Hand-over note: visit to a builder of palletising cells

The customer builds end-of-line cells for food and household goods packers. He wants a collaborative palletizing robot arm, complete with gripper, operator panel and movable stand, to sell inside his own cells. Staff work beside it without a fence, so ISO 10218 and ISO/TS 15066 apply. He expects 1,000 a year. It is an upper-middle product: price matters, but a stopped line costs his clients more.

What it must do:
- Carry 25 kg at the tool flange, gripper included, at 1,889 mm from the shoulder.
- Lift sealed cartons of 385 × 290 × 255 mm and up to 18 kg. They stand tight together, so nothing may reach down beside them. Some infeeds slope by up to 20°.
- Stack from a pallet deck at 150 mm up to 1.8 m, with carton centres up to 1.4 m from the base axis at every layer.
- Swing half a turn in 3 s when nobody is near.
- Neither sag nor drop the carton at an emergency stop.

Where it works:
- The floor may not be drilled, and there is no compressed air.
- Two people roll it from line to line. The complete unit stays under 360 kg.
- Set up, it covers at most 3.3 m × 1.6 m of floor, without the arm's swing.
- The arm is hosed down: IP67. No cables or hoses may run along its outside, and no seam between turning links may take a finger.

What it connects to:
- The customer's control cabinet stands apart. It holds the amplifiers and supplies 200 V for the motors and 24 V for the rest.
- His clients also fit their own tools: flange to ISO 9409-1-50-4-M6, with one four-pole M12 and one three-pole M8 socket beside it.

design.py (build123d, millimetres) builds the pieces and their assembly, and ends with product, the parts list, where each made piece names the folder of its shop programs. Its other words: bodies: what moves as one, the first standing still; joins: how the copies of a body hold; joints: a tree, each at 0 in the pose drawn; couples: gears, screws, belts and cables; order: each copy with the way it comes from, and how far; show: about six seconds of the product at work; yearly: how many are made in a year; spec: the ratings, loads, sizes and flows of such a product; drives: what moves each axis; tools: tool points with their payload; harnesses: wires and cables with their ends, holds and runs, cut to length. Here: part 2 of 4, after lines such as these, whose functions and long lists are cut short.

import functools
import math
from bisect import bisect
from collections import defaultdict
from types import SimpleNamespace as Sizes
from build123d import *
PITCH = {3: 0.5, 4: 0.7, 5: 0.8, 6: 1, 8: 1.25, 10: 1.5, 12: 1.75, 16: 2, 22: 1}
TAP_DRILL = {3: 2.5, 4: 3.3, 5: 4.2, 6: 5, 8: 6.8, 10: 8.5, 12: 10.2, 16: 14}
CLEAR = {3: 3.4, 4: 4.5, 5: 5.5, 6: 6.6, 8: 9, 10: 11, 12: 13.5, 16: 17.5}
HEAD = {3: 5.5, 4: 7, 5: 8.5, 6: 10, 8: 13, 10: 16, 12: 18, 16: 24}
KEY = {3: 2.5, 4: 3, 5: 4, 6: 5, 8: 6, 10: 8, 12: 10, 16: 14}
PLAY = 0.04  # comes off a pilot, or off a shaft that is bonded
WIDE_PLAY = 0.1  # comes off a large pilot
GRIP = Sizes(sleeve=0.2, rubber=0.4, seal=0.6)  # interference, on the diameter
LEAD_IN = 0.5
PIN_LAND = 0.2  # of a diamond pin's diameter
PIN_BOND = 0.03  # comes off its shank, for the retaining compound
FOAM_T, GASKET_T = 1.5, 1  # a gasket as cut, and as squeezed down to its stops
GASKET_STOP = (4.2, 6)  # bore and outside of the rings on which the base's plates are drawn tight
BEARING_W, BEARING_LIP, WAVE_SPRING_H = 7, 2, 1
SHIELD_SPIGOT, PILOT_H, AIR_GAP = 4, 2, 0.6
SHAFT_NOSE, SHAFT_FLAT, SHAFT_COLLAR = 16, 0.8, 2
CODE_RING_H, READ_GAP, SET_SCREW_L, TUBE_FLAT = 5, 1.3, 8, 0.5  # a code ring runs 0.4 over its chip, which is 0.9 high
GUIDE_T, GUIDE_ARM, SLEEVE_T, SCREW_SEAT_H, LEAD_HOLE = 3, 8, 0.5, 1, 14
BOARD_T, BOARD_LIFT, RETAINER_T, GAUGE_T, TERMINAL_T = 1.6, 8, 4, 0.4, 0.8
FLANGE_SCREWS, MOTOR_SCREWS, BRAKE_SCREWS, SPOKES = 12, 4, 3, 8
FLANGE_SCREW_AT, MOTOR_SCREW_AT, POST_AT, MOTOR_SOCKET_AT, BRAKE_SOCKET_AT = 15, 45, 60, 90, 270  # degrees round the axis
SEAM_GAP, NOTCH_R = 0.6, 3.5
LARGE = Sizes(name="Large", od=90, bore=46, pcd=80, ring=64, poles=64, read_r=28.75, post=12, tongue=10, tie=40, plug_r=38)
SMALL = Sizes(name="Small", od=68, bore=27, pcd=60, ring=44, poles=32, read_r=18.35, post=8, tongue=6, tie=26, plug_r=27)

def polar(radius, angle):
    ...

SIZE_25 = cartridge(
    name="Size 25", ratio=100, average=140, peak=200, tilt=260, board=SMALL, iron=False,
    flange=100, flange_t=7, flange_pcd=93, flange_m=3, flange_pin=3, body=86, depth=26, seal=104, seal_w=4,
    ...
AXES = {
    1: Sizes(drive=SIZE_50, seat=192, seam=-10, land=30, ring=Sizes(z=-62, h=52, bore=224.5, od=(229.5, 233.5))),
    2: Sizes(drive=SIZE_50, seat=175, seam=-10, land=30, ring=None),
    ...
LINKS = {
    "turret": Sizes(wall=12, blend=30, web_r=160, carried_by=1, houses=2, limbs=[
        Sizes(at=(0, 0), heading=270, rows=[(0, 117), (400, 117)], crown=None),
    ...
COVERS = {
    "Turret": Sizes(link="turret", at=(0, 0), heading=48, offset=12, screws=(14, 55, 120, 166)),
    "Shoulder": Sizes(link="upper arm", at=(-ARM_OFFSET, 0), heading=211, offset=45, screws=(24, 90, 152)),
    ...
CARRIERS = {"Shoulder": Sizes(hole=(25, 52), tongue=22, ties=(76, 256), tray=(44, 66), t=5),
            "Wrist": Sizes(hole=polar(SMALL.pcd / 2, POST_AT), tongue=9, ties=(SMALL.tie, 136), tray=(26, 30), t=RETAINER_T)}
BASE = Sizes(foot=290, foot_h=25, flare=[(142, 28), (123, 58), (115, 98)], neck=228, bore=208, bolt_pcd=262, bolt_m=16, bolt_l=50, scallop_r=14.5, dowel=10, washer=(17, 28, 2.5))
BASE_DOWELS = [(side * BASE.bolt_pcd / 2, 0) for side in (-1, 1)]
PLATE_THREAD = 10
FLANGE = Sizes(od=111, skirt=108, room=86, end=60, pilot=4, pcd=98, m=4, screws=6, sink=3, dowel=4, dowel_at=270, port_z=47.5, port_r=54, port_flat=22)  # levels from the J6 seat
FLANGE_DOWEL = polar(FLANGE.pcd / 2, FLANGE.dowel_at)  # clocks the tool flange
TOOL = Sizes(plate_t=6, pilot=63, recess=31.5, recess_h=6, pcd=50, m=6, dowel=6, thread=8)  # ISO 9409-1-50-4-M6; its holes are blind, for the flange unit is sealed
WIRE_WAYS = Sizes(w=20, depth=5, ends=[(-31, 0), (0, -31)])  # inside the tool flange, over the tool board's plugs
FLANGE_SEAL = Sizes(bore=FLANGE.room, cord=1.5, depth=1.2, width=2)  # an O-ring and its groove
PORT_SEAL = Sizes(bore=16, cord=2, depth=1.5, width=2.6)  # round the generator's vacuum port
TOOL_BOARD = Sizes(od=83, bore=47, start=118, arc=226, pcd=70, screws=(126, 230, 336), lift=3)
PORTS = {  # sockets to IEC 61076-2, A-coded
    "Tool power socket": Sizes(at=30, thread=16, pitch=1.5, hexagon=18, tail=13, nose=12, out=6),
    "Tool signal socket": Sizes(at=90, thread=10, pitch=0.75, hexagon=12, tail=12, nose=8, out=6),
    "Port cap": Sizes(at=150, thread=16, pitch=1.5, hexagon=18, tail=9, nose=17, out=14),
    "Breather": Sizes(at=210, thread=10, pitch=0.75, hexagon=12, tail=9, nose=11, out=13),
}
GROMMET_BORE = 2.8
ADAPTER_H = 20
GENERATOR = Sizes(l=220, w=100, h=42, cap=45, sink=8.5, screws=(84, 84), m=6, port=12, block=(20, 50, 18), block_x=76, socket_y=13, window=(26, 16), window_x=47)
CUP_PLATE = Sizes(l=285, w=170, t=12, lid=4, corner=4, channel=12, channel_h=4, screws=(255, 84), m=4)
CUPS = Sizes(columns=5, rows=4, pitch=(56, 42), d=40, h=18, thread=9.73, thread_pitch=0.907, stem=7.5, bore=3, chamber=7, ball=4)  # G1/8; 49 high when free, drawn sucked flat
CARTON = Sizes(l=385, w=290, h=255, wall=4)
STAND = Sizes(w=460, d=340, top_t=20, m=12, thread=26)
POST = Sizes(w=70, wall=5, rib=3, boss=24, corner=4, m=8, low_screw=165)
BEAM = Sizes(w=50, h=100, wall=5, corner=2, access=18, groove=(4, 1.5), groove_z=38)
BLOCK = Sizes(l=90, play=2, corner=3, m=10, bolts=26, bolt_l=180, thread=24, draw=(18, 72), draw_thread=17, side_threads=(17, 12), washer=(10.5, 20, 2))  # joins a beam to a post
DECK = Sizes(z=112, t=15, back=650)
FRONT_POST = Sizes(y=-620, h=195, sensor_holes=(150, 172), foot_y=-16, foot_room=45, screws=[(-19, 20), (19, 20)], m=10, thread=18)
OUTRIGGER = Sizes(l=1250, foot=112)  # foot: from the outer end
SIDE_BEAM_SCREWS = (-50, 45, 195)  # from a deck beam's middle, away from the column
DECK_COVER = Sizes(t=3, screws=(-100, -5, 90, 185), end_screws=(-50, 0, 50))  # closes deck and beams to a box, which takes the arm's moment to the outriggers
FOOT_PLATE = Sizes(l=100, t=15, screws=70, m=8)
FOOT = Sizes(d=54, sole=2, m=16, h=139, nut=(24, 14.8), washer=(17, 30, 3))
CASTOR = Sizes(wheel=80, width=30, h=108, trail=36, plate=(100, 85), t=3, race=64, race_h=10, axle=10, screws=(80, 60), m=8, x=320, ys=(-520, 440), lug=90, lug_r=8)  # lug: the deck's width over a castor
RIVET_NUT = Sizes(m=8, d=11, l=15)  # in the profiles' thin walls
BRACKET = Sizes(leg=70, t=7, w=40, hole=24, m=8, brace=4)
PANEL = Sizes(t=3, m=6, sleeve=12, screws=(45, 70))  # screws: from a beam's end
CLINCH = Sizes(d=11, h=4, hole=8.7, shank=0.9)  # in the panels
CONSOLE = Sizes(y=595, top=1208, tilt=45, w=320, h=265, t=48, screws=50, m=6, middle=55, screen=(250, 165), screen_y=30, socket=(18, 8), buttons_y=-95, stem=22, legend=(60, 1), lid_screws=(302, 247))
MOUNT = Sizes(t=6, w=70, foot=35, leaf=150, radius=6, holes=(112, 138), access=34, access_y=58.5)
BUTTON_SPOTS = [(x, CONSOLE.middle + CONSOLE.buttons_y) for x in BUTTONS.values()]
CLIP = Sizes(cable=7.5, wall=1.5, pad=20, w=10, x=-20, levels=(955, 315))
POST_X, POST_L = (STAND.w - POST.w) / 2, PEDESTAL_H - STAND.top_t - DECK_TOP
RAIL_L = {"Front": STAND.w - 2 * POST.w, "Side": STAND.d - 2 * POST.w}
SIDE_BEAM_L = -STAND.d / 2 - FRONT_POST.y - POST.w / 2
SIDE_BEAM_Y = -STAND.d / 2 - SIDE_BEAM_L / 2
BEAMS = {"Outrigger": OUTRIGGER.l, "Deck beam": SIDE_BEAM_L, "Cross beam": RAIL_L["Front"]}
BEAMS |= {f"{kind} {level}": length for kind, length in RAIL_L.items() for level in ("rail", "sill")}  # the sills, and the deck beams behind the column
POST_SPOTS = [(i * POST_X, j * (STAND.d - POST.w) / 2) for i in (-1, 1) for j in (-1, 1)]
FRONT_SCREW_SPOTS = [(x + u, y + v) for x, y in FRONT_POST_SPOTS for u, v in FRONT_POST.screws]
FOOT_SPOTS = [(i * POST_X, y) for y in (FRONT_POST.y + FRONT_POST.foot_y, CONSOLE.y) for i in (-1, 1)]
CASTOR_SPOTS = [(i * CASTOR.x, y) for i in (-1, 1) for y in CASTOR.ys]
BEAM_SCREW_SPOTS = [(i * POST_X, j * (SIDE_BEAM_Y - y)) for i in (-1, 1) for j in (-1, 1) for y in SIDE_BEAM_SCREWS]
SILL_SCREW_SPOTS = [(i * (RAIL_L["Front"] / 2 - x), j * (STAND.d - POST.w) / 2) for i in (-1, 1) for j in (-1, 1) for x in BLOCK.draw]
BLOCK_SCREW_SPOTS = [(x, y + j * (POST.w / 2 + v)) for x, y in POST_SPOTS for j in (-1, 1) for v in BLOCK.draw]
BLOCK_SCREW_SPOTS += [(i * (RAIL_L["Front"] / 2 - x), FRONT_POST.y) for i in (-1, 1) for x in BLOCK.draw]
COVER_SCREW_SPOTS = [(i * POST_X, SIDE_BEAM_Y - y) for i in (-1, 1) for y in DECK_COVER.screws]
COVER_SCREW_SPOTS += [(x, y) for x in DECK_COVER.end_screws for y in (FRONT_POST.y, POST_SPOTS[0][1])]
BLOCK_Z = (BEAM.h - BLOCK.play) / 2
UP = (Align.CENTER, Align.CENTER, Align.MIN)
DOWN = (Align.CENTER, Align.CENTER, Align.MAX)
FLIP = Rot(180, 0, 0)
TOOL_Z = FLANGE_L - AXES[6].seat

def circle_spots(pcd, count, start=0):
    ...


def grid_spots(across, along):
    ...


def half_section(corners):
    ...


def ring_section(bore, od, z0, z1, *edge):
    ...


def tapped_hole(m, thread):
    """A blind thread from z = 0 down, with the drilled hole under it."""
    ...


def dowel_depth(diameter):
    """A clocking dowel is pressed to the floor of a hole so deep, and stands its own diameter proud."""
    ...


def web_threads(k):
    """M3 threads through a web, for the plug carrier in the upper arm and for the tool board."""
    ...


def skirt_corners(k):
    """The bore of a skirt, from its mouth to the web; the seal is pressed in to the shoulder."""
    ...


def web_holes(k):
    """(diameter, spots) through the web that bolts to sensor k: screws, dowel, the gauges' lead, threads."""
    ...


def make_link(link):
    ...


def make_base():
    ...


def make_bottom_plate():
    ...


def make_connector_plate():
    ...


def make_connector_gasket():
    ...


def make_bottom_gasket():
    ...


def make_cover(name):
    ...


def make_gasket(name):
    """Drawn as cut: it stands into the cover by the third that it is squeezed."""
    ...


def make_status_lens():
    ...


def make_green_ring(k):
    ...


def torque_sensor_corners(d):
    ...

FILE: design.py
def make_torque_sensor(d):
    with BuildPart() as sensor:
        revolve(half_section(torque_sensor_corners(d)), Axis.Z)
        with BuildSketch(Plane.XY.offset(d.out_z)):  # windows, which leave the spokes
            with BuildLine(mode=Mode.PRIVATE):
                middle = CenterArc((0, 0), d.spoke_r, 180 / SPOKES - d.window_arc / 2, d.window_arc)
            with PolarLocations(0, SPOKES):
                SlotArc(middle, d.window)
        extrude(amount=d.rim_t, dir=(0, 0, 1), mode=Mode.SUBTRACT)
        with Locations((0, 0, d.hub_top)):
            with PolarLocations(d.out_pcd / 2, d.out_n, 180 / d.out_n):
                Hole(CLEAR[d.out_m] / 2)
            with PolarLocations(d.link_pcd / 2, d.link_n, d.link_at):
                Hole(d.link_m / 2)
            with Locations(polar(d.link_pcd / 2, d.dowel_at)):
                Hole(d.dowel / 2, dowel_depth(d.dowel))
    return sensor.part


def make_clamp_ring(d):
    """Spreads the link screws' preload over the aluminium web."""
    with BuildPart() as ring:
        Cylinder(d.hub / 2 + 1, d.clamp_t, align=UP)
        Hole(d.web_hole / 2)
        with PolarLocations(d.link_pcd / 2, d.link_n, d.link_at):
            Hole(CLEAR[d.link_m] / 2)
    return ring.part


def cable_tube_corners(d):
    od, bore, ring_seat, journal = d.tube - PLAY, d.tube_bore, d.ring_seat - PLAY, d.guide - 2 * WIDE_PLAY
    return [(bore, d.hub_top, 1), (d.tube + 2.6, d.hub_top), (d.tube + 2.6, d.hub_top - 2), (od, d.hub_top - 2), (od, d.out_ring_z),
            (ring_seat, d.out_ring_z), (ring_seat, d.out_ring_end), (journal, d.out_ring_end - 1), (journal, d.tube_end, 0.3), (bore, d.tube_end, 0.3)]


def make_cable_tube(d):
    """Hard anodised, for its end runs in the guide and the wires slide in it; a flat clocks the output's code ring."""
    with BuildPart() as tube:
        revolve(half_section(cable_tube_corners(d)), Axis.Z)
        with Locations((d.ring_seat / 2 - TUBE_FLAT + 5, 0, d.tube_end)):
            Box(10, d.tube, d.out_ring_z - d.tube_end, align=UP, mode=Mode.SUBTRACT)
    return tube.part


def make_tube_guide(d):
    """Stands on the board's three pillars and steadies the cable tube's end, which turns in it at the joint's own speed."""
    with BuildPart() as guide:
        with BuildSketch() as outline:
            Circle(d.guide / 2 + 5)
            for spot in circle_spots(d.board.pcd, 3, POST_AT):
                SlotCenterPoint(Vector(spot) / 2, spot, GUIDE_ARM)
            fillet(outline.vertices().filter_by(lambda v: Vector(v).length < d.guide / 2 + 6), 2)
        extrude(amount=GUIDE_T)
        Hole(d.guide / 2)
        with PolarLocations(d.board.pcd / 2, 3, POST_AT):
            Hole(CLEAR[3] / 2)
    return guide.part


def make_joint_board(b):
    with BuildPart() as board:
        with BuildSketch():
            Circle(b.od / 2)
            Circle(b.bore / 2, mode=Mode.SUBTRACT)
        extrude(amount=BOARD_T)
        with PolarLocations(b.pcd / 2, 3, POST_AT):
            Hole(1.6)
    return board.part


def retainer_holes(b):
    return [polar(b.pcd / 2, side * POST_AT) for side in (1, -1)]


def make_tie_bridge(b):
    """A bar across two standoffs, with a hammer-headed tongue to which the harness is tied; of acetal, on which the wires slide unharmed."""
    x, y = retainer_holes(b)[0]
    with BuildPart() as bridge:
        with BuildSketch() as outline:
            with Locations((x, 0)):
                Rectangle(9, 2 * y + 9)
                Rectangle(b.tie + 4 - x, b.tongue, align=(Align.MIN, Align.CENTER))
            with Locations((b.tie + 4.5, 0)):
                Rectangle(3, b.tongue + 5)
            fillet(outline.vertices().filter_by(lambda v: abs(v.Y) < y), 1)
            fillet(outline.vertices().filter_by(lambda v: abs(v.Y) > y), 4)
        extrude(amount=RETAINER_T)
        with Locations(*retainer_holes(b)):
            Hole(CLEAR[3] / 2)
    return bridge.part


def carrier_holes(c):
    return [(c.hole[0], side * c.hole[1]) for side in (1, -1)]


def make_plug_carrier(c):
    """A bar across two standoffs, with a long tongue that is waisted at each tie and widens to a tray under the plugs."""
    x, y = c.hole
    with BuildPart() as carrier:
        with BuildSketch() as outline:
            with Locations((x, 0)):
                Rectangle(10, 2 * y + 10)
                Rectangle(c.ties[-1] + 8 - x, c.tongue, align=(Align.MIN, Align.CENTER))
            with Locations((sum(c.ties) / 2, 0)):
                Rectangle(*c.tray)
            fillet(outline.vertices(), 2)
            with Locations(*((tie, side * (c.tongue / 2 + 3)) for tie in c.ties for side in (1, -1))):
                Circle(4, mode=Mode.SUBTRACT)
        extrude(amount=c.t)
        with Locations(*carrier_holes(c)):
            Hole(1.8)
    return carrier.part


# ---------------------------------------------------------------- bought units of a cartridge
def d_bore(diameter, flat=SHAFT_FLAT):
    with BuildSketch() as bore:
        Circle(diameter / 2)
        with Locations((diameter / 2 - flat + PLAY + 5, 0)):
            Rectangle(10, diameter, mode=Mode.SUBTRACT)
    return bore.sketch


def make_reducer_housing(d):
    body, room = d.body - d.play, round(0.68 * d.body)
    with BuildPart() as housing:
        revolve(half_section([(d.case_pilot, d.front, LEAD_IN), (body, d.front, 1), (body, 0), (d.flange - 0.5, 0), (d.flange - 0.5, d.flange_t, 0.3), (body, d.flange_t),
                              (body, d.out_z - 1, 0.8), (d.out + 1, d.out_z - 1), (d.out + 1, 2), (room, 2), (room, d.front + 12),
                              (d.stub + 9, d.front + 12), (d.stub + 9, d.front + 8), (d.stub + 14, d.front + 8), (d.stub + 14, d.front + PILOT_H + 0.5), (d.case_pilot, d.front + PILOT_H + 0.5)]), Axis.Z)
        with PolarLocations(d.flange_pcd / 2, FLANGE_SCREWS, FLANGE_SCREW_AT):
            Hole(CLEAR[d.flange_m] / 2)
        with Locations((d.flange_pcd / 2, 0)):
            Hole((d.flange_pin + PLAY) / 2)
        with Locations(Pos(0, 0, d.front) * FLIP):
            with PolarLocations(d.front_pcd / 2, MOTOR_SCREWS, MOTOR_SCREW_AT):
                Hole(d.motor_m / 2, 10)
    return housing.part


def make_reducer_output(d):
    """The crossed roller bearing's inner ring, with the thin cup of the flexspline under it."""
    cup, pilot = round(0.68 * d.body) - 1, d.rim_bore - PLAY
    with BuildPart() as output:
        revolve(half_section([(d.stub + 9, 2.5), (cup - 2, 2.5), (cup - 2, d.front + 13), (cup, d.front + 13), (cup, 2.5), (d.out, 2.5), (d.out, d.out_z, LEAD_IN),
                              (pilot, d.out_z), (pilot, d.out_z + 1.2, 0.3), (d.stub + 14, d.out_z + 1.2, LEAD_IN), (d.stub + 14, d.out_z - 4), (d.stub + 9, d.out_z - 4)]), Axis.Z)
        with Locations((0, 0, d.out_z)):
            with PolarLocations(d.out_pcd / 2, d.out_n, 180 / d.out_n):
                Hole(d.out_m / 2, 2 * d.out_m)
    return output.part


def make_wave_generator(d):
    """Its sleeve runs on through the output ring, so that a seal at each end shuts the grease in; its nose holds the front bearing's inner ring against the shaft's shoulder."""
    hub, cam, top = d.stub + 8, round(0.68 * d.body) - 3.6, d.front + SHAFT_NOSE + d.depth / 4
    with BuildPart() as generator:
        revolve(half_section([(d.shaft_bore, d.front + 3), (hub, d.front + 3), (hub, d.front + 13), (cam, d.front + 13, 1), (cam, top, 1), (hub, top),
                              (hub, d.out_z + 0.5, LEAD_IN), (hub - 3, d.out_z + 0.5), (hub - 3, top), (d.shaft_bore, top)]), Axis.Z)
        revolve(ring_section(d.journal + 0.5, d.journal + 3.5, d.floor + BEARING_W, d.front + 3), Axis.Z)
        extrude(Pos(0, 0, d.front) * d_bore(d.stub), amount=SHAFT_NOSE + 0.5, mode=Mode.SUBTRACT)
    return generator.part


def make_input_seal(d):
    """Keeps the reducer's grease from the motor or from the sensor; its lip runs on the wave generator."""
    hub, od = d.stub + 8, d.stub + 14 + GRIP.rubber
    with BuildPart() as seal:
        revolve(half_section([(hub + 1.5, 0), (od, 0), (od, 4), (od - 2, 4), (od - 2, 1.2), (hub + 2.5, 1.2), (hub + 1.5, 3.5), (hub, 3.5), (hub, 2.8)]), Axis.Z)
    return seal.part


def stator_slots(d):
    with BuildSketch() as slots:
        with PolarLocations(d.stator_bore / 2 + 1.8, d.slots):
            Rectangle((d.stator - d.stator_bore) / 2 - 5.3, round(1.6 * d.stator_bore / d.slots), align=(Align.MIN, Align.CENTER))
    return slots.sketch


def make_stator(d):
    with BuildPart() as stack:
        with BuildSketch(Plane.XY.offset(d.stack_end)):
            Circle(d.stator / 2)
            Circle(d.stator_bore / 2, mode=Mode.SUBTRACT)
            with PolarLocations(d.stator_bore / 2, d.slots):
                Rectangle(4, 1.2, mode=Mode.SUBTRACT)
            add(stator_slots(d), mode=Mode.SUBTRACT)
        extrude(amount=d.stack)
        chamfer(stack.edges().filter_by(GeomType.CIRCLE).group_by(SortBy.RADIUS)[-1], LEAD_IN)
    return stack.part


def make_windings(d):
    bore, od = d.stator_bore + 3, d.stator - 6
    with BuildPart() as windings:
        for z, way in ((d.stack_top, 1), (d.stack_end, -1)):
            revolve(ring_section(bore, od, z, z + way * d.coil), Axis.Z)
            with Locations((0, 0, z + way * d.coil)):
                with PolarLocations((bore + od) / 4, d.slots):
                    Box((od - bore) / 2 + 2, 1.2, d.coil, mode=Mode.SUBTRACT)  # between the coils
        extrude(Pos(0, 0, d.stack_end) * stator_slots(d), amount=d.stack)
        with Locations(Rot(0, 0, MOTOR_SOCKET_AT) * Pos(d.socket_r + d.socket / 2, 0, d.stack_end - 2)):
            Box(d.socket_r + d.socket / 2 - od / 2 + 2, d.socket, 3, align=(Align.MAX, Align.CENTER, Align.MAX))
            Box(d.socket, d.socket, d.stack_end - d.shield_back, align=(Align.MAX, Align.CENTER, Align.MAX))
    return windings.part


def make_rotor(d):
    od, z0, z1 = d.stator_bore - 2 * AIR_GAP, d.stack_end, d.stack_top
    with BuildPart() as rotor:
        revolve(ring_section(d.magnet_bore, od, z0, z1), Axis.Z)
        with Locations((0, 0, z0)):
            with PolarLocations(od / 2, d.poles):
                Box(5, 0.6, z1 - z0, align=UP, mode=Mode.SUBTRACT)  # between the magnets
    return rotor.part


def make_ring(bore, od, height, *edge):
    with BuildPart() as ring:
        revolve(ring_section(bore, od, 0, height, *edge), Axis.Z)
    return ring.part


def ball_track(d, play=0):
    with BuildSketch(Plane.XZ) as track:
        with Locations(((d.journal + d.bearing) / 4, BEARING_W / 2)):
            Circle((d.bearing - d.journal) / 4 - 1.2 + play)
    return track.sketch


def make_bearing_outer(d):
    """The outer ring with its shields; the balls are one ring with it"""
    race, shield = d.bearing - 4, d.journal + 4.4
    with BuildPart() as ring:
        revolve(half_section([(shield, 0.6), (race, 0.6), (race, 0), (d.bearing, 0, 0.4), (d.bearing, BEARING_W, 0.4), (race, BEARING_W),
                              (race, BEARING_W - 0.6), (shield, BEARING_W - 0.6)]), Axis.Z)
        revolve(ball_track(d), Axis.Z)
    return ring.part


def make_bearing_inner(d):
    with BuildPart() as ring:
        revolve(ring_section(d.journal, d.journal + 4, 0, BEARING_W, 0.4), Axis.Z)
        revolve(ball_track(d, 0.02), Axis.Z, mode=Mode.SUBTRACT)
    return ring.part


def make_brake_body(d):
    """Friction plate and coil housing, held apart by three sleeves."""
    with BuildPart() as body:
        revolve(ring_section(d.stub + 8, d.brake, d.shield_back - 2, d.shield_back), Axis.Z)
        revolve(ring_section(d.stub + 8, d.brake, d.brake_back, d.shield_back - 7.4, LEAD_IN), Axis.Z)
        with Locations((0, 0, d.shield_back)):
            with PolarLocations(d.brake_pcd / 2, BRAKE_SCREWS):
                Cylinder(d.brake_m / 2 + 1.5, d.brake_l, align=DOWN)
                Hole(CLEAR[d.brake_m] / 2)
        with Locations(Pos(0, 0, d.brake_back) * FLIP):
            with PolarLocations(d.board.pcd / 2, 3, POST_AT):
                Hole(1.5, 7.5)
        with Locations(Rot(0, 0, BRAKE_SOCKET_AT) * Pos(d.brake_socket_r - 1, 0, d.brake_back)):
            Box(8, 7, 7, align=UP)
    return body.part


def make_brake_armature(d):
    """Drawn pulled in, with the brake released; its springs and stroke are left out"""
    with BuildPart() as plate:
        revolve(ring_section(d.stub + 8, d.brake, d.shield_back - 7.4, d.shield_back - 5.5), Axis.Z)
        with Locations((0, 0, d.shield_back)):
            with PolarLocations(d.brake_pcd / 2 + 3, BRAKE_SCREWS):
                Box(d.brake_m + 9.1, d.brake_m + 3.1, 20, mode=Mode.SUBTRACT)
    return plate.part


def make_brake_disc(d):
    with BuildPart() as disc:
        with Locations((0, 0, d.shield_back - 2.25)):
            Cylinder(d.brake_pcd / 2 - 4.5, 3, align=DOWN)
            Cylinder(d.stub / 2 + 3, 10, align=DOWN)
        extrude(Pos(0, 0, d.shield_back) * d_bore(d.stub), amount=-d.brake_l, mode=Mode.SUBTRACT)
    return disc.part


def make_code_ring(od, bore, flat):
    """Two magnetic tracks on a steel back, which screens them from behind; a set screw holds it on the flat, so it comes off and goes back as it was."""
    with BuildPart() as ring:
        Cylinder(od / 2, CODE_RING_H, align=UP)
        extrude(d_bore(bore, flat), amount=CODE_RING_H, mode=Mode.SUBTRACT)
        with Locations(Plane((od / 2, 0, CODE_RING_H / 2), z_dir=(1, 0, 0))):
            Hole(1.5, od / 2)
    return ring.part


def make_gauge_foil(d):
    """A shear gauge on each spoke, on a ring of foil: two full bridges on alternate spokes, in each of which opposite spokes cancel the tilting moment."""
    with BuildPart() as foil:
        with BuildSketch():
            Circle(d.spoke_r + 1)
            Circle(d.spoke_r - 1, mode=Mode.SUBTRACT)
            with PolarLocations(d.spoke_r, SPOKES):
                Rectangle(d.window - 1, d.spoke - 1)
        extrude(amount=GAUGE_T)
    return foil.part


def make_joint_seal(d):
    """Drawn free: it is tight in its bore, and its lip stands into the sleeve on which it runs. Its steel insert is left out"""
    od, heel, lip = d.seal + GRIP.seal, (d.flange + d.seal) / 2 - 0.5, d.flange - 0.1 * (d.seal - d.flange) - 0.1
    with BuildPart() as seal:
        revolve(half_section([(od, 0), (od, d.seal_w), (heel, d.seal_w), (heel, d.seal_w - 0.8), (lip, d.seal_w - 0.8), (lip, d.seal_w - 1.8), (heel, 0)]), Axis.Z)
    return seal.part


# ---------------------------------------------------------------- standard parts
def make_screw(m, length):
    with BuildPart() as screw:
        revolve(half_section([(0, -length), (m, -length, min(0.12 * m, 0.6)), (m, 0), (HEAD[m], 0), (HEAD[m], m, 0.1 * m), (0, m)]), Axis.Z)
        with BuildSketch(Plane.XY.offset(m)):
            RegularPolygon(KEY[m] / 2, 6, major_radius=False)
        extrude(amount=-0.55 * m, mode=Mode.SUBTRACT)
    return screw.part


def make_button_screw(m, length):
    with BuildPart() as screw:
        with BuildSketch(Plane.XZ):
            with BuildLine():
                Polyline((0.35 * m, 0.55 * m), (0, 0.55 * m), (0, -length), (m / 2 - 0.6, -length), (m / 2, 0.6 - length), (m / 2, 0), (0.875 * m, 0), (0.875 * m, 0.08 * m))
                RadiusArc((0.35 * m, 0.55 * m), (0.875 * m, 0.08 * m), m)
            make_face()
        revolve(axis=Axis.Z)
        with BuildSketch(Plane.XY.offset(0.55 * m)):
            RegularPolygon(0.3 * m, 6, major_radius=False)
        extrude(amount=-0.35 * m, mode=Mode.SUBTRACT)
    return screw.part


def make_clinch_nut():
    with BuildPart() as nut:
        revolve(half_section([(PANEL.m, -CLINCH.shank), (CLINCH.hole, -CLINCH.shank), (CLINCH.hole, 0), (CLINCH.d, 0), (CLINCH.d, CLINCH.h), (PANEL.m, CLINCH.h)]), Axis.Z)
    return nut.part


def make_ball(diameter):
    with BuildPart() as ball:
        Sphere(diameter / 2)
    return ball.part


def make_set_screw(m, length):
    with BuildPart() as screw:
        revolve(half_section([(0, -length), (m, -length, 0.12 * m), (m, 0), (0, 0)]), Axis.Z)
        with BuildSketch():
            RegularPolygon(m / 4, 6, major_radius=False)
        extrude(amount=-m, mode=Mode.SUBTRACT)
    return screw.part


def make_o_ring(seal):
    with BuildPart() as ring:
        Torus((seal.bore + seal.cord) / 2, seal.cord / 2)
    return ring.part


def make_nut(m, flats, height):
    with BuildPart() as nut:
        with BuildSketch():
            RegularPolygon(flats / 2, 6, major_radius=False)
        extrude(amount=height)
        Hole(m / 2)
    return nut.part


def make_standoff(length):
    with BuildPart() as standoff:
        with BuildSketch():
            RegularPolygon(2.75, 6, major_radius=False)
        extrude(amount=length)
        Cylinder(1.5, 6, align=DOWN)
        with Locations((0, 0, length)):
            Hole(1.5, 6)
    return standoff.part


def make_dowel(diameter, length):
    with BuildPart() as dowel:
        Cylinder(diameter / 2, length, align=UP)
        chamfer(dowel.edges().filter_by(GeomType.CIRCLE), 0.1 * diameter)
    return dowel.part


def make_diamond_pin(diameter, length):
    """Its head, one diameter high, is a sliding fit, relieved to two lands on y: it holds that way, and gives along x."""
    r, land = diameter / 2, PIN_LAND * diameter / 2
    with BuildSketch() as head:
        Polygon((land, r), (-land, r), (land - r, 0), (-land, -r), (land, -r), (r - land, 0), align=None)
        Circle((diameter - PLAY) / 2, mode=Mode.INTERSECT)
    with BuildPart() as pin:
        add(make_dowel(diameter - PIN_BOND, length))
        with BuildSketch(Plane.XY.offset(length)):
            Circle(diameter)
            add(head.sketch, mode=Mode.SUBTRACT)
        extrude(amount=-diameter, mode=Mode.SUBTRACT)
    return pin.part


def make_base_socket(s):
    with BuildPart() as socket:
        revolve(half_section([(0, -s.tail), (s.thread, -s.tail), (s.thread, 0), (s.flange, 0), (s.flange, 4, 1), (s.nose, 4), (s.nose, s.out, 0.5),
                              (s.nose - 4, s.out), (s.nose - 4, 8), (0, 8)]), Axis.Z)
        with Locations(*((x, y, 8) for x, y in socket_pins(s))):
            Box(1.4, 1.4, 9, align=UP)
    return socket.part


def socket_pins(s):
    rings = int((s.nose / 2 - 4) / s.pin_pitch)
    return [(0, 0)] + [spot for ring in range(1, rings + 1) for spot in circle_spots(2 * ring * s.pin_pitch, 6 * ring)]


def make_port_fitting(p):
    with BuildPart() as fitting:
        with BuildSketch():
            RegularPolygon(p.hexagon / 2, 6, major_radius=False)
        extrude(amount=4)
        Cylinder(p.nose / 2, p.out, align=UP)
        chamfer(fitting.edges().sort_by(Axis.Z)[-1], 0.8)
        Cylinder(p.thread / 2, p.tail, align=DOWN)
    return fitting.part


def make_grommet():
    return make_ring(GROMMET_BORE, SIZE_25.web_hole + GRIP.rubber, SIZE_25.web, 1)


# ---------------------------------------------------------------- flange unit
def port_plane(p):
    return Plane((*polar(FLANGE.port_r, p.at), FLANGE.port_z), (*polar(1, p.at + 90), 0), (*polar(1, p.at), 0))


def flange_housing_corners():
    a, d = AXES[6], AXES[6].drive
    mouth, shoulder = a.seam + SEAM_GAP, a.ring.z + a.ring.h + SEAM_GAP
    groove, floor = FLANGE.room + 2 * FLANGE_SEAL.width, FLANGE.end - FLANGE_SEAL.depth
    return [(FLANGE.room, floor, 0.3), (groove, floor), (groove, FLANGE.end), (FLANGE.od, FLANGE.end, 0.3),
            (FLANGE.od, shoulder, 0.3), (FLANGE.skirt, shoulder), (FLANGE.skirt, mouth, 0.3),
            *skirt_corners(6), (d.hub, d.web_face, LEAD_IN), (d.hub, d.hub_top), (d.web_hole, d.hub_top),
            (d.web_hole, d.web_back), (FLANGE.room, d.web_back)]


def make_flange_housing():
    with BuildPart() as housing:
        revolve(half_section(flange_housing_corners()), Axis.Z)
        for diameter, spots in web_holes(6):
            with Locations(*spots):
                Hole(diameter / 2)
        with Locations(*((x, y, FLANGE.end) for x, y in circle_spots(FLANGE.pcd, FLANGE.screws))):
            add(tapped_hole(FLANGE.m, PLATE_THREAD), mode=Mode.SUBTRACT)
        with Locations((*FLANGE_DOWEL, FLANGE.end)):
            Hole(FLANGE.dowel / 2, dowel_depth(FLANGE.dowel))
        for port in PORTS.values():
            with Locations(port_plane(port)):
                Box(2 * FLANGE.port_flat, FLANGE.port_flat, 5, align=UP, mode=Mode.SUBTRACT)  # a flat for the fitting's seal
                Hole(port.thread / 2, FLANGE.port_r - FLANGE.room / 2 + 3)
    return housing.part


def tool_flange_corners():
    spigot, face, floor = FLANGE.room - PLAY, FLANGE.end + TOOL.plate_t, TOOL_Z - TOOL.recess_h
    return [(0, floor), (TOOL.recess, floor), (TOOL.recess, TOOL_Z, LEAD_IN), (TOOL.pilot, TOOL_Z, LEAD_IN), (TOOL.pilot, face), (FLANGE.od, face, 2),
            (FLANGE.od, FLANGE.end, 0.3), (spigot, FLANGE.end), (spigot, FLANGE.end - FLANGE.pilot, 0.3), (0, FLANGE.end - FLANGE.pilot)]


def make_tool_flange():
    with BuildPart() as flange:
        revolve(half_section(tool_flange_corners()), Axis.Z)
        with BuildSketch(Plane.XY.offset(FLANGE.end - FLANGE.pilot)):
            for end in WIRE_WAYS.ends:
                SlotCenterPoint(Vector(end) / 2, end, WIRE_WAYS.w)
        extrude(amount=WIRE_WAYS.depth, dir=(0, 0, 1), mode=Mode.SUBTRACT)
        with Locations((0, 0, FLANGE.end + TOOL.plate_t)):
            with PolarLocations(FLANGE.pcd / 2, FLANGE.screws):
                CounterBoreHole(CLEAR[FLANGE.m] / 2, HEAD[FLANGE.m] / 2 + 0.25, FLANGE.sink)
            with Locations(FLANGE_DOWEL):
                Hole(FLANGE.dowel / 2)
        with Locations((0, 0, TOOL_Z)):
            with PolarLocations(TOOL.pcd / 2, 4, 45):
                add(tapped_hole(TOOL.m, TOOL.thread), mode=Mode.SUBTRACT)
            with Locations((TOOL.pcd / 2, 0)):
                Hole(TOOL.dowel / 2, TOOL.thread)
    return flange.part


def make_tool_board():
    b = TOOL_BOARD
    with BuildPart() as board:
        revolve(Rot(0, 0, b.start) * ring_section(b.bore, b.od, 0, BOARD_T), Axis.Z, b.arc)
        with Locations(*web_threads(6)):
            Hole(1.6)
    return board.part


# ---------------------------------------------------------------- gripper; z runs on from the tool flange's face
def adapter_corners():
    spigot = TOOL.recess - PLAY
    return [(20, ADAPTER_H, LEAD_IN), (TOOL.pilot, ADAPTER_H, LEAD_IN), (TOOL.pilot, 0, LEAD_IN), (spigot, 0), (spigot, 1 - TOOL.recess_h, LEAD_IN), (20, 1 - TOOL.recess_h, LEAD_IN)]


def make_gripper_adapter():
    with BuildPart() as adapter:
        revolve(half_section(adapter_corners()), Axis.Z)
        with PolarLocations(TOOL.pcd / 2, 4, 45):
            Hole(CLEAR[TOOL.m] / 2)
        with Locations((TOOL.pcd / 2, 0)):
            Hole(TOOL.dowel / 2)
    return adapter.part


def make_generator_body():
    g = GENERATOR
    with BuildPart() as body:
        Box(g.l - 2 * g.cap, g.w, g.h, align=UP)
        with Locations((0, 0, g.h)):
            Hole(g.port / 2, g.h / 2)
            add(make_ring(PORT_SEAL.bore, PORT_SEAL.bore + 2 * PORT_SEAL.width, -PORT_SEAL.depth), mode=Mode.SUBTRACT)
            with PolarLocations(TOOL.pcd / 2, 4, 45):
                CounterBoreHole(CLEAR[TOOL.m] / 2, HEAD[TOOL.m] / 2 + 0.5, g.sink)
            with Locations(*grid_spots(*g.screws)):
                Hole(g.m / 2, 14)
        for side in (1, -1):  # the vacuum switch's window, and its setting screw
            with Locations(Plane((g.window_x, side * g.w / 2, g.h - 13), (1, 0, 0), (0, side, 0))):
                Box(*g.window, 1, align=DOWN, mode=Mode.SUBTRACT)
                with Locations((-g.window[0] / 2 - 8, 0)):
                    Hole(4, 2)
    return body.part


def make_generator_cap(with_sockets):
    g = GENERATOR
    with BuildPart() as cap:
        with Locations(((g.l - g.cap) / 2, 0)):
            Box(g.cap, g.w, g.h, align=UP)
        fillet(cap.edges().filter_by(Axis.Z).group_by(Axis.X)[-1], 8)
        fillet(cap.edges().group_by(Axis.Z)[0].sort_by(Axis.X)[1:], 4)
        with Locations(Plane((g.l / 2, 0, g.h / 2), (0, 1, 0), (1, 0, 0))):
            with Locations((-15, -9), (15, -9)):  # sunk screws
                Hole(5, 8)
            with Locations((-30, 5), (0, 5), (30, 5)):  # exhaust silencers, with their vents
                Hole(7, 1)
                with PolarLocations(4, 5):
                    Hole(1.5, 5)
        if with_sockets:
            with Locations((g.block_x, 0)):
                Box(*g.block, align=DOWN)
    return cap.part


def cup_spots():
    return [((i - (CUPS.columns - 1) / 2) * CUPS.pitch[0], (j - (CUPS.rows - 1) / 2) * CUPS.pitch[1]) for i in range(CUPS.columns) for j in range(CUPS.rows)]


def vacuum_channels():
    """From and to: one channel over each row of cups, and one across them under the generator's port"""
    x, y = cup_spots()[-1]
    return [((-x, row), (x, row)) for _, row in cup_spots()[:CUPS.rows]] + [((0, -y), (0, y))]


def make_cup_plate():
    p = CUP_PLATE
    with BuildPart() as plate:
        with BuildSketch():
            RectangleRounded(p.l, p.w, p.corner)
        extrude(amount=p.t)
        with BuildSketch():
            for start, end in vacuum_channels():
                SlotCenterPoint((Vector(start) + Vector(end)) / 2, end, p.channel)
        extrude(amount=p.channel_h, dir=(0, 0, 1), mode=Mode.SUBTRACT)
        for diameter, spots in ((CUPS.thread, cup_spots()), (CLEAR[GENERATOR.m], grid_spots(*GENERATOR.screws)), (CLEAR[p.m], grid_spots(*p.screws))):
            with Locations(*spots):
                Hole(diameter / 2)
    return plate.part


def make_channel_lid():
    p = CUP_PLATE
    with BuildPart() as lid:
        with BuildSketch():
            RectangleRounded(p.l, p.w, p.corner)
        extrude(amount=p.lid)
        for diameter, spots in ((GENERATOR.port, [(0, 0)]), (CLEAR[GENERATOR.m], grid_spots(*GENERATOR.screws)), (p.m, grid_spots(*p.screws))):
            with Locations(*spots):
                Hole(diameter / 2)
    return lid.part


def make_suction_cup():
    c, fold = CUPS, (CUPS.h - 3) / 5
    outside = [(16, 3), (c.d - 3, 3 + fold), (22, 3 + 2 * fold), (c.d - 3, 3 + 3 * fold), (22, 3 + 4 * fold), (c.d, c.h)]
    with BuildPart() as cup:
        revolve(half_section([*outside, *((diameter - 8, z) for diameter, z in outside[::-1])]), Axis.Z)
    return cup.part


def make_cup_fitting():
    """A flow valve: its ball lies on a bar, and the rush of air through an open cup lifts it onto the seat, so that the other cups keep their vacuum"""
    c = CUPS
    with BuildPart() as fitting:
        with BuildSketch():
            RegularPolygon(7, 6, major_radius=False)
        extrude(amount=3)
        Cylinder(c.thread / 2, c.stem, align=DOWN)
        revolve(half_section([(0, -c.stem), (c.bore, -c.stem), (c.bore, 1 - c.stem), (c.chamber, 3 - c.stem), (c.chamber, 3), (0, 3)]), Axis.Z, mode=Mode.SUBTRACT)
        with Locations((0, 0, c.ball / 2)):
            Box(c.chamber + 1, 0.8, 3 - c.ball / 2, align=UP)
    return fitting.part


def make_carton():
    c = CARTON
    with BuildPart() as carton:
        Box(c.l, c.w, c.h, align=UP)
        with Locations((0, 0, c.wall)):
            Box(c.l - 2 * c.wall, c.w - 2 * c.wall, c.h - 2 * c.wall, align=UP, mode=Mode.SUBTRACT)
            Box(c.l - 2 * c.wall, 1, c.h, align=UP, mode=Mode.SUBTRACT)  # between the bottom flaps
    return carton.part


# ---------------------------------------------------------------- pedestal
def post_section():
    """Its webs run from wall to wall, so that the joint blocks' bolts clamp through it"""
    with BuildSketch() as section:
        Rectangle(POST.w - 2 * POST.wall, POST.w - 2 * POST.wall)
        with PolarLocations((POST.boss - POST.rib) / 2, 4):
            Rectangle(POST.rib, POST.w, mode=Mode.SUBTRACT)
        Rectangle(POST.boss, POST.boss, mode=Mode.SUBTRACT)
        voids = fillet(section.vertices(), 1.5)
        RectangleRounded(POST.w, POST.w, POST.corner)
        add(voids, mode=Mode.SUBTRACT)
        Circle(TAP_DRILL[STAND.m] / 2, mode=Mode.SUBTRACT)
    return section.sketch


def post_face(x, y, z):
    return Plane((x * POST.w / 2, y * POST.w / 2, z), z_dir=(x, y, 0))


def block_bolt_holes(x, y):
    return [(post_face(x, y, BLOCK_Z + side * BLOCK.bolts / 2), CLEAR[BLOCK.m], POST.w) for side in (-1, 1)]


def post_screw_seats():
    """On a corner post's two outer faces: fixing points for guards and sensors, each with its screw in."""
    return [post_face(x, y, z) for x, y in ((-1, 0), (0, -1)) for z in (POST.low_screw, *(POST_L - BEAM.h - down for down in PANEL.screws))]


def bracket_nut_seats():
    return [post_face(x, y, POST_L - BEAM.h - BRACKET.hole) for x, y in ((1, 0), (0, 1))]


def corner_post_holes(mirrored=False):
    """(plane, diameter, depth): for the rivet nuts of two corner brackets, the outer screws, and the joint blocks' bolts, which run along the deck."""
    walls = [(seat, diameter, POST.wall + 1) for seats, diameter in ((bracket_nut_seats(), RIVET_NUT.d), (post_screw_seats(), POST.m)) for seat in seats]
    return walls + block_bolt_holes(*((1, 0) if mirrored else (0, 1)))


def front_post_threads():
    """(plane, thread): two for a pallet sensor, and two underneath for the deck's screws."""
    sensor = [(post_face(0, -1, z), POST.m) for z in FRONT_POST.sensor_holes]
    return sensor + [(Plane((x, y, 0), z_dir=(0, 0, -1)), FRONT_POST.m) for x, y in FRONT_POST.screws]


def front_post_holes():
    """(plane, diameter, depth): room for the levelling foot's stem, and the joint blocks' bolt holes."""
    stem = (Plane((0, FRONT_POST.foot_y, 0), z_dir=(0, 0, -1)), CLEAR[FOOT.m], FRONT_POST.foot_room)
    return [stem] + block_bolt_holes(1, 0)


def make_front_post():
    """Solid, for the outrigger's bolts clamp through it"""
    with BuildPart() as post:
        with BuildSketch():
            RectangleRounded(POST.w, POST.w, POST.corner)
        extrude(amount=FRONT_POST.h)
        for plane, m in front_post_threads():
            with Locations(plane):
                add(tapped_hole(m, FRONT_POST.thread), mode=Mode.SUBTRACT)
        for plane, diameter, depth in front_post_holes():
            with Locations(plane):
                Hole(diameter / 2, depth)
    return post.part


def make_post(length, side_holes=()):
    with BuildPart() as post:
        extrude(post_section(), amount=length)
        with Locations(FLIP, Pos(0, 0, length)):
            Hole(STAND.m / 2, STAND.thread)
        for plane, diameter, depth in side_holes:
            with Locations(plane):
                Hole(diameter / 2, depth)
    return post.part


def block_section():
    """Loose in a beam's hollow, whatever the extrusions' scatter; screws draw it against the front wall and the floor."""
    with BuildSketch() as section:
        with Locations((-BLOCK.play / 2, 0)):
            RectangleRounded(BEAM.w - 2 * BEAM.wall - BLOCK.play, BEAM.h - 2 * BEAM.wall - BLOCK.play, BLOCK.corner)
    return section.sketch


def block_screw_seats(back=False):
    y, side = (BEAM.w / 2 - BEAM.wall - BLOCK.play, 1) if back else (BEAM.wall - BEAM.w / 2, -1)
    return [Plane((x, y, 0), z_dir=(0, side, 0)) for x in PANEL.screws]


def block_bolt_seats():
    """On the post's side: the thread for the opposite block's bolt, and the hole for its own."""
    return [Plane((0, 0, side * BLOCK.bolts / 2), z_dir=(-1, 0, 0)) for side in (-1, 1)]


def block_threads():
    """(plane, thread, depth): for the opposite bolt, the beam's front, a side panel, and the floor's screws whichever way up it lies."""
    sides = [(seat, PANEL.m, depth) for back, depth in enumerate(BLOCK.side_threads) for seat in block_screw_seats(back)]
    floors = [(Plane((x, 0, side * (BLOCK_Z - BEAM.wall)), z_dir=(0, 0, side)), BLOCK.m, BLOCK.draw_thread) for x in BLOCK.draw for side in (-1, 1)]
    return [(block_bolt_seats()[0], BLOCK.m, BLOCK.thread), *sides, *floors]


def make_joint_block():
    with BuildPart() as block:
        extrude(Plane.YZ * block_section(), amount=BLOCK.l)
        with Locations(block_bolt_seats()[1]):
            Hole(CLEAR[BLOCK.m] / 2)
        for plane, m, depth in block_threads():
            with Locations(plane):
                add(tapped_hole(m, depth), mode=Mode.SUBTRACT)
    return block.part


def beam_face(x, face, z=0):
    return Plane((x, face[1] * BEAM.w / 2, face[2] * BEAM.h / 2 + z), z_dir=face)


def beam_nuts(kind):
    """The seats of a beam's rivet nuts; it lies along x, about its own middle."""
    end = BEAMS[kind] / 2
    both = lambda *insets: [side * (end - x) for side in (-1, 1) for x in insets]
    foot = [end - OUTRIGGER.foot + side * FOOT_PLATE.screws / 2 for side in (-1, 1)]
    under, top = {"Front rail": (both(BRACKET.hole), ()), "Side rail": (both(BRACKET.hole), ()), "Cross beam": ((), DECK_COVER.end_screws),
                  "Front sill": (both(*BLOCK.draw), DECK_COVER.end_screws), "Side sill": ((), ()), "Deck beam": (SIDE_BEAM_SCREWS, DECK_COVER.screws), "Outrigger": (foot, ())}[kind]
    return [beam_face(x, (0, 0, -1)) for x in under] + [beam_face(x, (0, 0, 1)) for x in top]


def beam_holes(kind):
    """(plane, diameter): the pairs at its ends, the screws into its joint blocks from below, its rivet nuts, and room for a foot's stem."""
    front, back, under = (0, -1, 0), (0, 1, 0), (0, 0, -1)
    end, sides = BEAMS[kind] / 2, (-1,) if kind in ("Deck beam", "Outrigger") else (-1, 1)
    sleeved, level = kind in ("Front rail", "Side rail", "Front sill"), 0 if "rail" in kind else BLOCK_Z - BEAM.h / 2
    walls = [(front, CLEAR[PANEL.m]), (back, PANEL.sleeve + 0.5 if sleeved or kind == "Side sill" else CLEAR[PANEL.m])]
    holes = [(beam_face(side * (end - x), face, level), diameter) for side in sides for x in PANEL.screws for face, diameter in walls]
    if not sleeved:
        holes += [(beam_face(side * (end - x), under), CLEAR[BLOCK.m]) for side in sides for x in BLOCK.draw]
    if kind == "Outrigger":
        holes.append((beam_face(end - OUTRIGGER.foot, under), BEAM.access))
    return holes + [(seat, RIVET_NUT.d) for seat in beam_nuts(kind)]


def beam_section(kind):
    """A box with a groove along each side; the beams on the deck lie the other way up."""
    up = 1 if kind in ("Front rail", "Side rail", "Outrigger") else -1
    with BuildSketch() as section:
        RectangleRounded(BEAM.w, BEAM.h, BEAM.corner)
        Rectangle(BEAM.w - 2 * BEAM.wall, BEAM.h - 2 * BEAM.wall, mode=Mode.SUBTRACT)
        with Locations(*((-side * BEAM.w / 2, side * up * BEAM.groove_z) for side in (-1, 1))):
            Rectangle(2 * BEAM.groove[1], BEAM.groove[0], mode=Mode.SUBTRACT)
    return section.sketch


def make_beam(kind):
    with BuildPart() as beam:
        extrude(Plane.YZ * beam_section(kind), amount=BEAMS[kind] / 2, both=True)
        for plane, diameter in beam_holes(kind):
            with Locations(plane):
                Hole(diameter / 2, BEAM.wall + 1)
    return beam.part


def bracket_section():
    b = BRACKET
    with BuildSketch() as section:
        Polygon((0, 0), (b.leg, 0), (b.leg, b.t), (b.t, b.leg), (0, b.leg), align=None)
        Polygon((b.t, b.t), (b.leg - 1.5 * b.brace, b.t), (b.t, b.leg - 1.5 * b.brace), align=None, mode=Mode.SUBTRACT)
        fillet(section.vertices(), 1.5)
    return section.sketch


def bracket_seats():
    return [Plane((BRACKET.hole, BRACKET.t, 0), z_dir=(0, 1, 0)), Plane((BRACKET.t, BRACKET.hole, 0), z_dir=(1, 0, 0))]


def make_corner_bracket():
    with BuildPart() as bracket:
        extrude(bracket_section(), amount=BRACKET.w / 2, both=True)
        with Locations(*bracket_seats()):
            Hole(CLEAR[BRACKET.m] / 2, BRACKET.t)
            Cylinder(HEAD[BRACKET.m] / 2 + 1, BRACKET.leg, align=UP, mode=Mode.SUBTRACT)  # the screw goes in through the brace
    return bracket.part

def make_top_plate():
    with BuildPart() as plate:
        with BuildSketch():
            RectangleRounded(STAND.w, STAND.d, POST.corner)
        extrude(amount=-STAND.top_t)
        with Locations(*POST_SPOTS):
            CounterBoreHole(CLEAR[STAND.m] / 2, HEAD[STAND.m] / 2 + 1, STAND.m)
        with PolarLocations(BASE.bolt_pcd / 2, 4, 45):
            Hole(BASE.bolt_m / 2)
        with Locations(*BASE_DOWELS):
            Hole(BASE.dowel / 2)
    return plate.part


def deck_holes():
    """(diameter, spots) of what is drilled or tapped."""
    castors = [(x + u, y + v) for x, y in CASTOR_SPOTS for u, v in grid_spots(*CASTOR.screws)]
    return [(CLEAR[BLOCK.m], FRONT_SCREW_SPOTS + BLOCK_SCREW_SPOTS), (CLEAR[RIVET_NUT.m], BEAM_SCREW_SPOTS + SILL_SCREW_SPOTS), (CASTOR.m, castors), (FOOT.m, FOOT_SPOTS)]


def make_deck():
    front = FRONT_POST.y - POST.w / 2
    with BuildPart() as deck:
        with BuildSketch() as outline:
            with Locations((0, (front + DECK.back) / 2)):
                RectangleRounded(STAND.w, DECK.back - front, POST.corner)
            with Locations(*((0, y) for y in CASTOR.ys)):  # lugs, which set the castors wide enough for rolling
                RectangleRounded(2 * CASTOR.x + CASTOR.plate[0], CASTOR.lug, POST.corner)
            fillet(outline.vertices().filter_by(lambda v: abs(v.X) < STAND.w / 2 + 1 and min(abs(v.Y - y) for y in CASTOR.ys) < CASTOR.lug), CASTOR.lug_r)
        extrude(amount=DECK.t)
        for diameter, spots in [(CLEAR[STAND.m], [*POST_SPOTS, (0, CONSOLE.y)]), *deck_holes()]:
            with Locations(*spots):
                Hole(diameter / 2)
    return deck.part


def make_deck_cover():
    """Lies on the front deck beams, and reaches between the posts onto the cross beam and the front sill."""
    with BuildPart() as cover:
        with BuildSketch() as outline:
            with Locations((0, SIDE_BEAM_Y)):
                Rectangle(2 * POST_X + BEAM.w, SIDE_BEAM_L - 4)
                Rectangle(RAIL_L["Front"] - 4, SIDE_BEAM_L + POST.w + BEAM.w - 4)
            fillet(outline.vertices(), 2)
        extrude(amount=DECK_COVER.t)
        with Locations(*COVER_SCREW_SPOTS):
            Hole(CLEAR[RIVET_NUT.m] / 2)
    return cover.part


def panel_row(kind, z):
    return [(side * (RAIL_L[kind] / 2 - x), z) for side in (-1, 1) for x in PANEL.screws]


def panel_nuts(kind):
    """A panel is bolted to its rail and its sill, and braces the column; a side panel's lower screws go into the joint blocks."""
    return panel_row(kind, POST_L - BEAM.h / 2) + (panel_row(kind, BLOCK_Z) if kind == "Front" else [])


def make_panel(kind):
    with BuildPart() as panel:
        with BuildSketch():
            RectangleRounded(RAIL_L[kind] - 2, POST_L - 1, 2, align=(Align.CENTER, Align.MIN))
        extrude(amount=PANEL.t)
        with Locations(*panel_row(kind, BLOCK_Z)):
            Hole(CLEAR[PANEL.m] / 2)
        with Locations(*panel_nuts(kind)):
            Hole(CLINCH.hole / 2)
    return panel.part


def make_foot_plate():
    with BuildPart() as plate:
        with BuildSketch():
            RectangleRounded(FOOT_PLATE.l, BEAM.w, 4)
        extrude(amount=FOOT_PLATE.t)
        Hole(FOOT.m / 2)
        with GridLocations(FOOT_PLATE.screws, 0, 2, 1):
            Hole(CLEAR[FOOT_PLATE.m] / 2)
    return plate.part


def mount_leaf():
    """The outer face of the console mount's leaf, from the end of its bend; y runs up the slope."""
    y, z = polar(MOUNT.radius + MOUNT.t, 90 - CONSOLE.tilt)
    return Plane((0, MOUNT.foot + y, MOUNT.radius + MOUNT.t + z), (-1, 0, 0), (0, y, z))


def mount_holes():
    return [(side * CONSOLE.screws / 2, y) for side in (-1, 1) for y in MOUNT.holes]


def make_console_mount():
    m, leaf = MOUNT, mount_leaf()
    with BuildPart() as mount:
        with Locations((0, m.foot, 0)):
            Box(m.w, m.foot + POST.w / 2, m.t, align=(Align.CENTER, Align.MAX, Align.MIN))
        revolve(mount.faces().sort_by(Axis.Y)[-1], Axis((0, m.foot, m.radius + m.t), (1, 0, 0)), 180 - CONSOLE.tilt)
        Hole(CLEAR[STAND.m] / 2)
        with Locations(leaf):
            Box(m.w, m.leaf, m.t, align=(Align.CENTER, Align.MIN, Align.MAX))
            with Locations(*mount_holes()):
                Hole(CLEAR[CONSOLE.m] / 2, m.t)
            with Locations((0, m.access_y)):
                Hole(m.access / 2, m.t)  # the post's screw goes in here, and the console's cable comes out
    return mount.part


def make_console():
    c = CONSOLE
    with BuildPart() as case:
        with BuildSketch():
            with Locations((0, c.middle)):
                RectangleRounded(c.w, c.h, 4)
        extrude(amount=c.t)
        with Locations((0, c.middle + c.screen_y, c.t)):
            Box(c.screen[0] + 3, c.screen[1] + 3, 2, align=DOWN, mode=Mode.SUBTRACT)
        with Locations((0, 0, c.t)):
            with Locations(*BUTTON_SPOTS):
                Hole(c.stem / 2, 20)
            with Locations(*((x, c.middle + y) for x, y in grid_spots(*c.lid_screws))):  # the heads of the lid's screws
                Cone(4, 2.5, 2, align=UP)
                Cylinder(1.2, 2, align=UP, mode=Mode.SUBTRACT)
        with Locations(*mount_holes()):
            Cylinder(c.m / 2, 10, align=UP, mode=Mode.SUBTRACT)
        with Locations((0, MOUNT.access_y)):  # M12 socket, 12 poles
            Cylinder(c.socket[0] / 2, c.socket[1], align=DOWN)
    return case.part


def make_console_screen():
    with BuildPart() as screen:
        Box(*CONSOLE.screen, 2, align=DOWN)
    return screen.part


def make_console_button(diameter, height):
    with BuildPart() as button:
        revolve(half_section([(0, -18), (CONSOLE.stem, -18), (CONSOLE.stem, 0), (26, 0), (26, height - 8), (diameter, height - 8), (diameter, height, 3), (0, height)]), Axis.Z)
    return button.part


def make_cable_clip():
    r = CLIP.cable / 2
    with BuildPart() as clip:
        with Locations((0, r + 2 * CLIP.wall)):
            Box(CLIP.pad, CLIP.wall + 0.5, CLIP.pad, align=(Align.CENTER, Align.MAX, Align.CENTER))
        Cylinder(r + CLIP.wall, CLIP.w)
        Hole(r)
        Box(1, 2 * r, CLIP.w, align=(Align.CENTER, Align.MAX, Align.CENTER), mode=Mode.SUBTRACT)
    return clip.part


def make_levelling_foot():
    with BuildPart() as foot:
        revolve(half_section([(0, FOOT.sole), (FOOT.d, FOOT.sole), (FOOT.d, 5), (FOOT.nut[0] + 4, 14), (FOOT.m, 14), (FOOT.m, FOOT.h, 1), (0, FOOT.h)]), Axis.Z)
        with BuildSketch(Plane.XY.offset(14)):
            RegularPolygon(FOOT.nut[0] / 2, 6, major_radius=False)
        extrude(amount=12)
    return foot.part


def make_foot_sole():
    """Grips the floor against J1's torque"""
    with BuildPart() as sole:
        Cylinder(FOOT.d / 2 - 1, FOOT.sole, align=UP)
    return sole.part


def make_castor_fork():
    c, axle, neck = CASTOR, CASTOR.wheel / 2 - CASTOR.h, -CASTOR.t - CASTOR.race_h
    with BuildPart() as fork:
        with BuildSketch(Plane.XZ):
            Polygon((-26, neck), (c.trail - 11, axle - 9), (c.trail + 11, axle - 9), (30, neck), align=None)
        extrude(amount=c.width / 2 + c.t, both=True)
        with Locations((0, 0, neck - c.t)):
            Box(200, c.width + 0.4, 100, align=DOWN, mode=Mode.SUBTRACT)
        Cylinder(c.race / 2, -neck, align=DOWN)
        with Locations(Pos(c.trail, 0, axle) * Rot(90, 0, 0)):
            Cylinder(c.axle / 2, c.width + 14)
        with BuildSketch():
            RectangleRounded(*c.plate, 8)
            with Locations(*grid_spots(*c.screws)):
                Circle(CLEAR[c.m] / 2, mode=Mode.SUBTRACT)
        extrude(amount=-c.t)
    return fork.part


def make_beam_cap():
    """Its barbed fins are drawn as a plain wall"""
    with BuildPart() as cap:
        with BuildSketch(Plane.YZ):
            RectangleRounded(BEAM.w, BEAM.h, BEAM.corner)
        extrude(amount=4)
        with BuildSketch(Plane.YZ):
            Rectangle(BEAM.w - 2 * BEAM.wall + 0.08, BEAM.h - 2 * BEAM.wall + 0.08)
            Rectangle(BEAM.w - 2 * BEAM.wall - 4, BEAM.h - 2 * BEAM.wall - 4, mode=Mode.SUBTRACT)
        extrude(amount=-14)
    return cap.part


# ---------------------------------------------------------------- parts list
WHITE, GREEN = "#f3f0e8", "#62b82e"
PIECES, SHAPES = {}, {}


def thread(diameter, start, end, male=False, pitch=None):
    return {"male": male, "d": diameter, "pitch": pitch or PITCH[diameter], "from": list(start), "to": list(end)}


def threads(m, spots, z0, z1):
    return [thread(m, (x, y, z0), (x, y, z1)) for x, y in spots]


def made(name, material, finish, function, *sizes):
    PIECES[name] = {"folder": name.lower().replace(" ", "_"), "material": material, "finish": finish}
    SHAPES[name] = functools.partial(function, *sizes)


def bought(name, sold_as, material, finish, grams, function, *sizes, **more):
    PIECES[name] = {"bought": sold_as, "material": material, "finish": finish, "grams": grams, **more}
    SHAPES[name] = functools.partial(function, *sizes)
    return name


def standard(name, sold_as, function, *sizes):
    PIECES[name], SHAPES[name] = {"bought": sold_as}, functools.partial(function, *sizes)
    return name


def screw(m, length):
    """Class 12.9, set with medium thread locker; the covers' screws have a dry nylon patch, and the earth screws a toothed terminal."""
    return standard(f"Screw M{m}x{length}", f"ISO4762 M{m}x{length} 12.9", make_screw, m, length)


def button_screw(m, length):
    return standard(f"Button screw M{m}x{length}", f"ISO7380 M{m}x{length}", make_button_screw, m, length)


def dowel(diameter, length):
    """Tight by its m6 in a reamed hole; drawn at its nominal size"""
    return standard(f"Dowel {diameter}x{length}", f"ISO2338 {diameter}x{length}", make_dowel, diameter, length)


def diamond_pin(diameter, length):
    """Clocks what a pilot or a round dowel has centred; it is turned until its lands lie across the line to that centre, and set with retaining compound."""
    sold_as = f"diamond locating pin {diameter} x {length}, hardened and ground, shank {diameter - PIN_BOND:g}, relieved head {diameter - PLAY:g}"
    return bought(f"Diamond pin {diameter}x{length}", sold_as, "steel", "ground steel", round(diameter ** 2 * length / 185, 1), make_diamond_pin, diameter, length)


def o_ring(seal):
    size = f"{seal.bore}x{seal.cord}"
    return standard(f"O-ring {size}", f"ORING {size}", make_o_ring, seal)


def standoff(length):
    return bought(f"Standoff M3x{length}", f"brass board pillar, hexagon, {length} high, M3 stud and M3 hole", "brass", "nickel", round(0.2 * length, 1),
                  make_standoff, length, threads=[thread(3, (0, 0, 0), (0, 0, -6), True), thread(3, (0, 0, length), (0, 0, length - 6))])


CAST, BAR, PROFILE, SHEET = "aluminium A356", "aluminium 6061-T6", "aluminium 6063-T6", "aluminium 5052-H32"
made("Base", CAST, "black paint", make_base)
for link in LINKS:
    made(link.capitalize(), CAST, f"{WHITE} paint", make_link, link)
for name in COVERS:
    made(f"{name} cover", "PC-ABS V0", f"{WHITE} plastic", make_cover, name)
    made(f"{name} gasket", "foam", "black rubber", make_gasket, name)  # closed-cell EPDM
for k in (1, 4, 6):
    made(f"J{k} ring", "PC-ABS", f"{GREEN} plastic", make_green_ring, k)
made("Status lens", "PC", "clear", make_status_lens)
made("Bottom plate", "steel DC01", "black paint", make_bottom_plate)
made("Bottom gasket", "foam", "black rubber", make_bottom_gasket)
made("Connector plate", SHEET, "black paint", make_connector_plate)
made("Connector gasket", "foam", "black rubber", make_connector_gasket)
bought("Base washer", "hardened washer for a socket head, 17 x 28 x 2.5", "steel", "zinc steel", 8, make_ring, *BASE.washer)
bought("Gasket stop", "spacer ring 4.2 x 6 x 1", "stainless steel 304", "stainless steel", 0.1, make_ring, *GASKET_STOP, GASKET_T)
bought("Sealing washer", "bonded seal M4, 4.5 x 7 x 1, nitrile", "steel", "zinc steel", 0.2, make_ring, CLEAR[4], HEAD[4], 1)  # drawn without its lip
for b in (LARGE, SMALL):
    made(f"{b.name} joint board", "FR4", "green plastic", make_joint_board, b)
    made(f"{b.name} tie bridge", "acetal (POM)", "white plastic", make_tie_bridge, b)
for name, carrier in CARRIERS.items():
    made(f"{name} plug carrier", "acetal (POM)", "white plastic", make_plug_carrier, carrier)
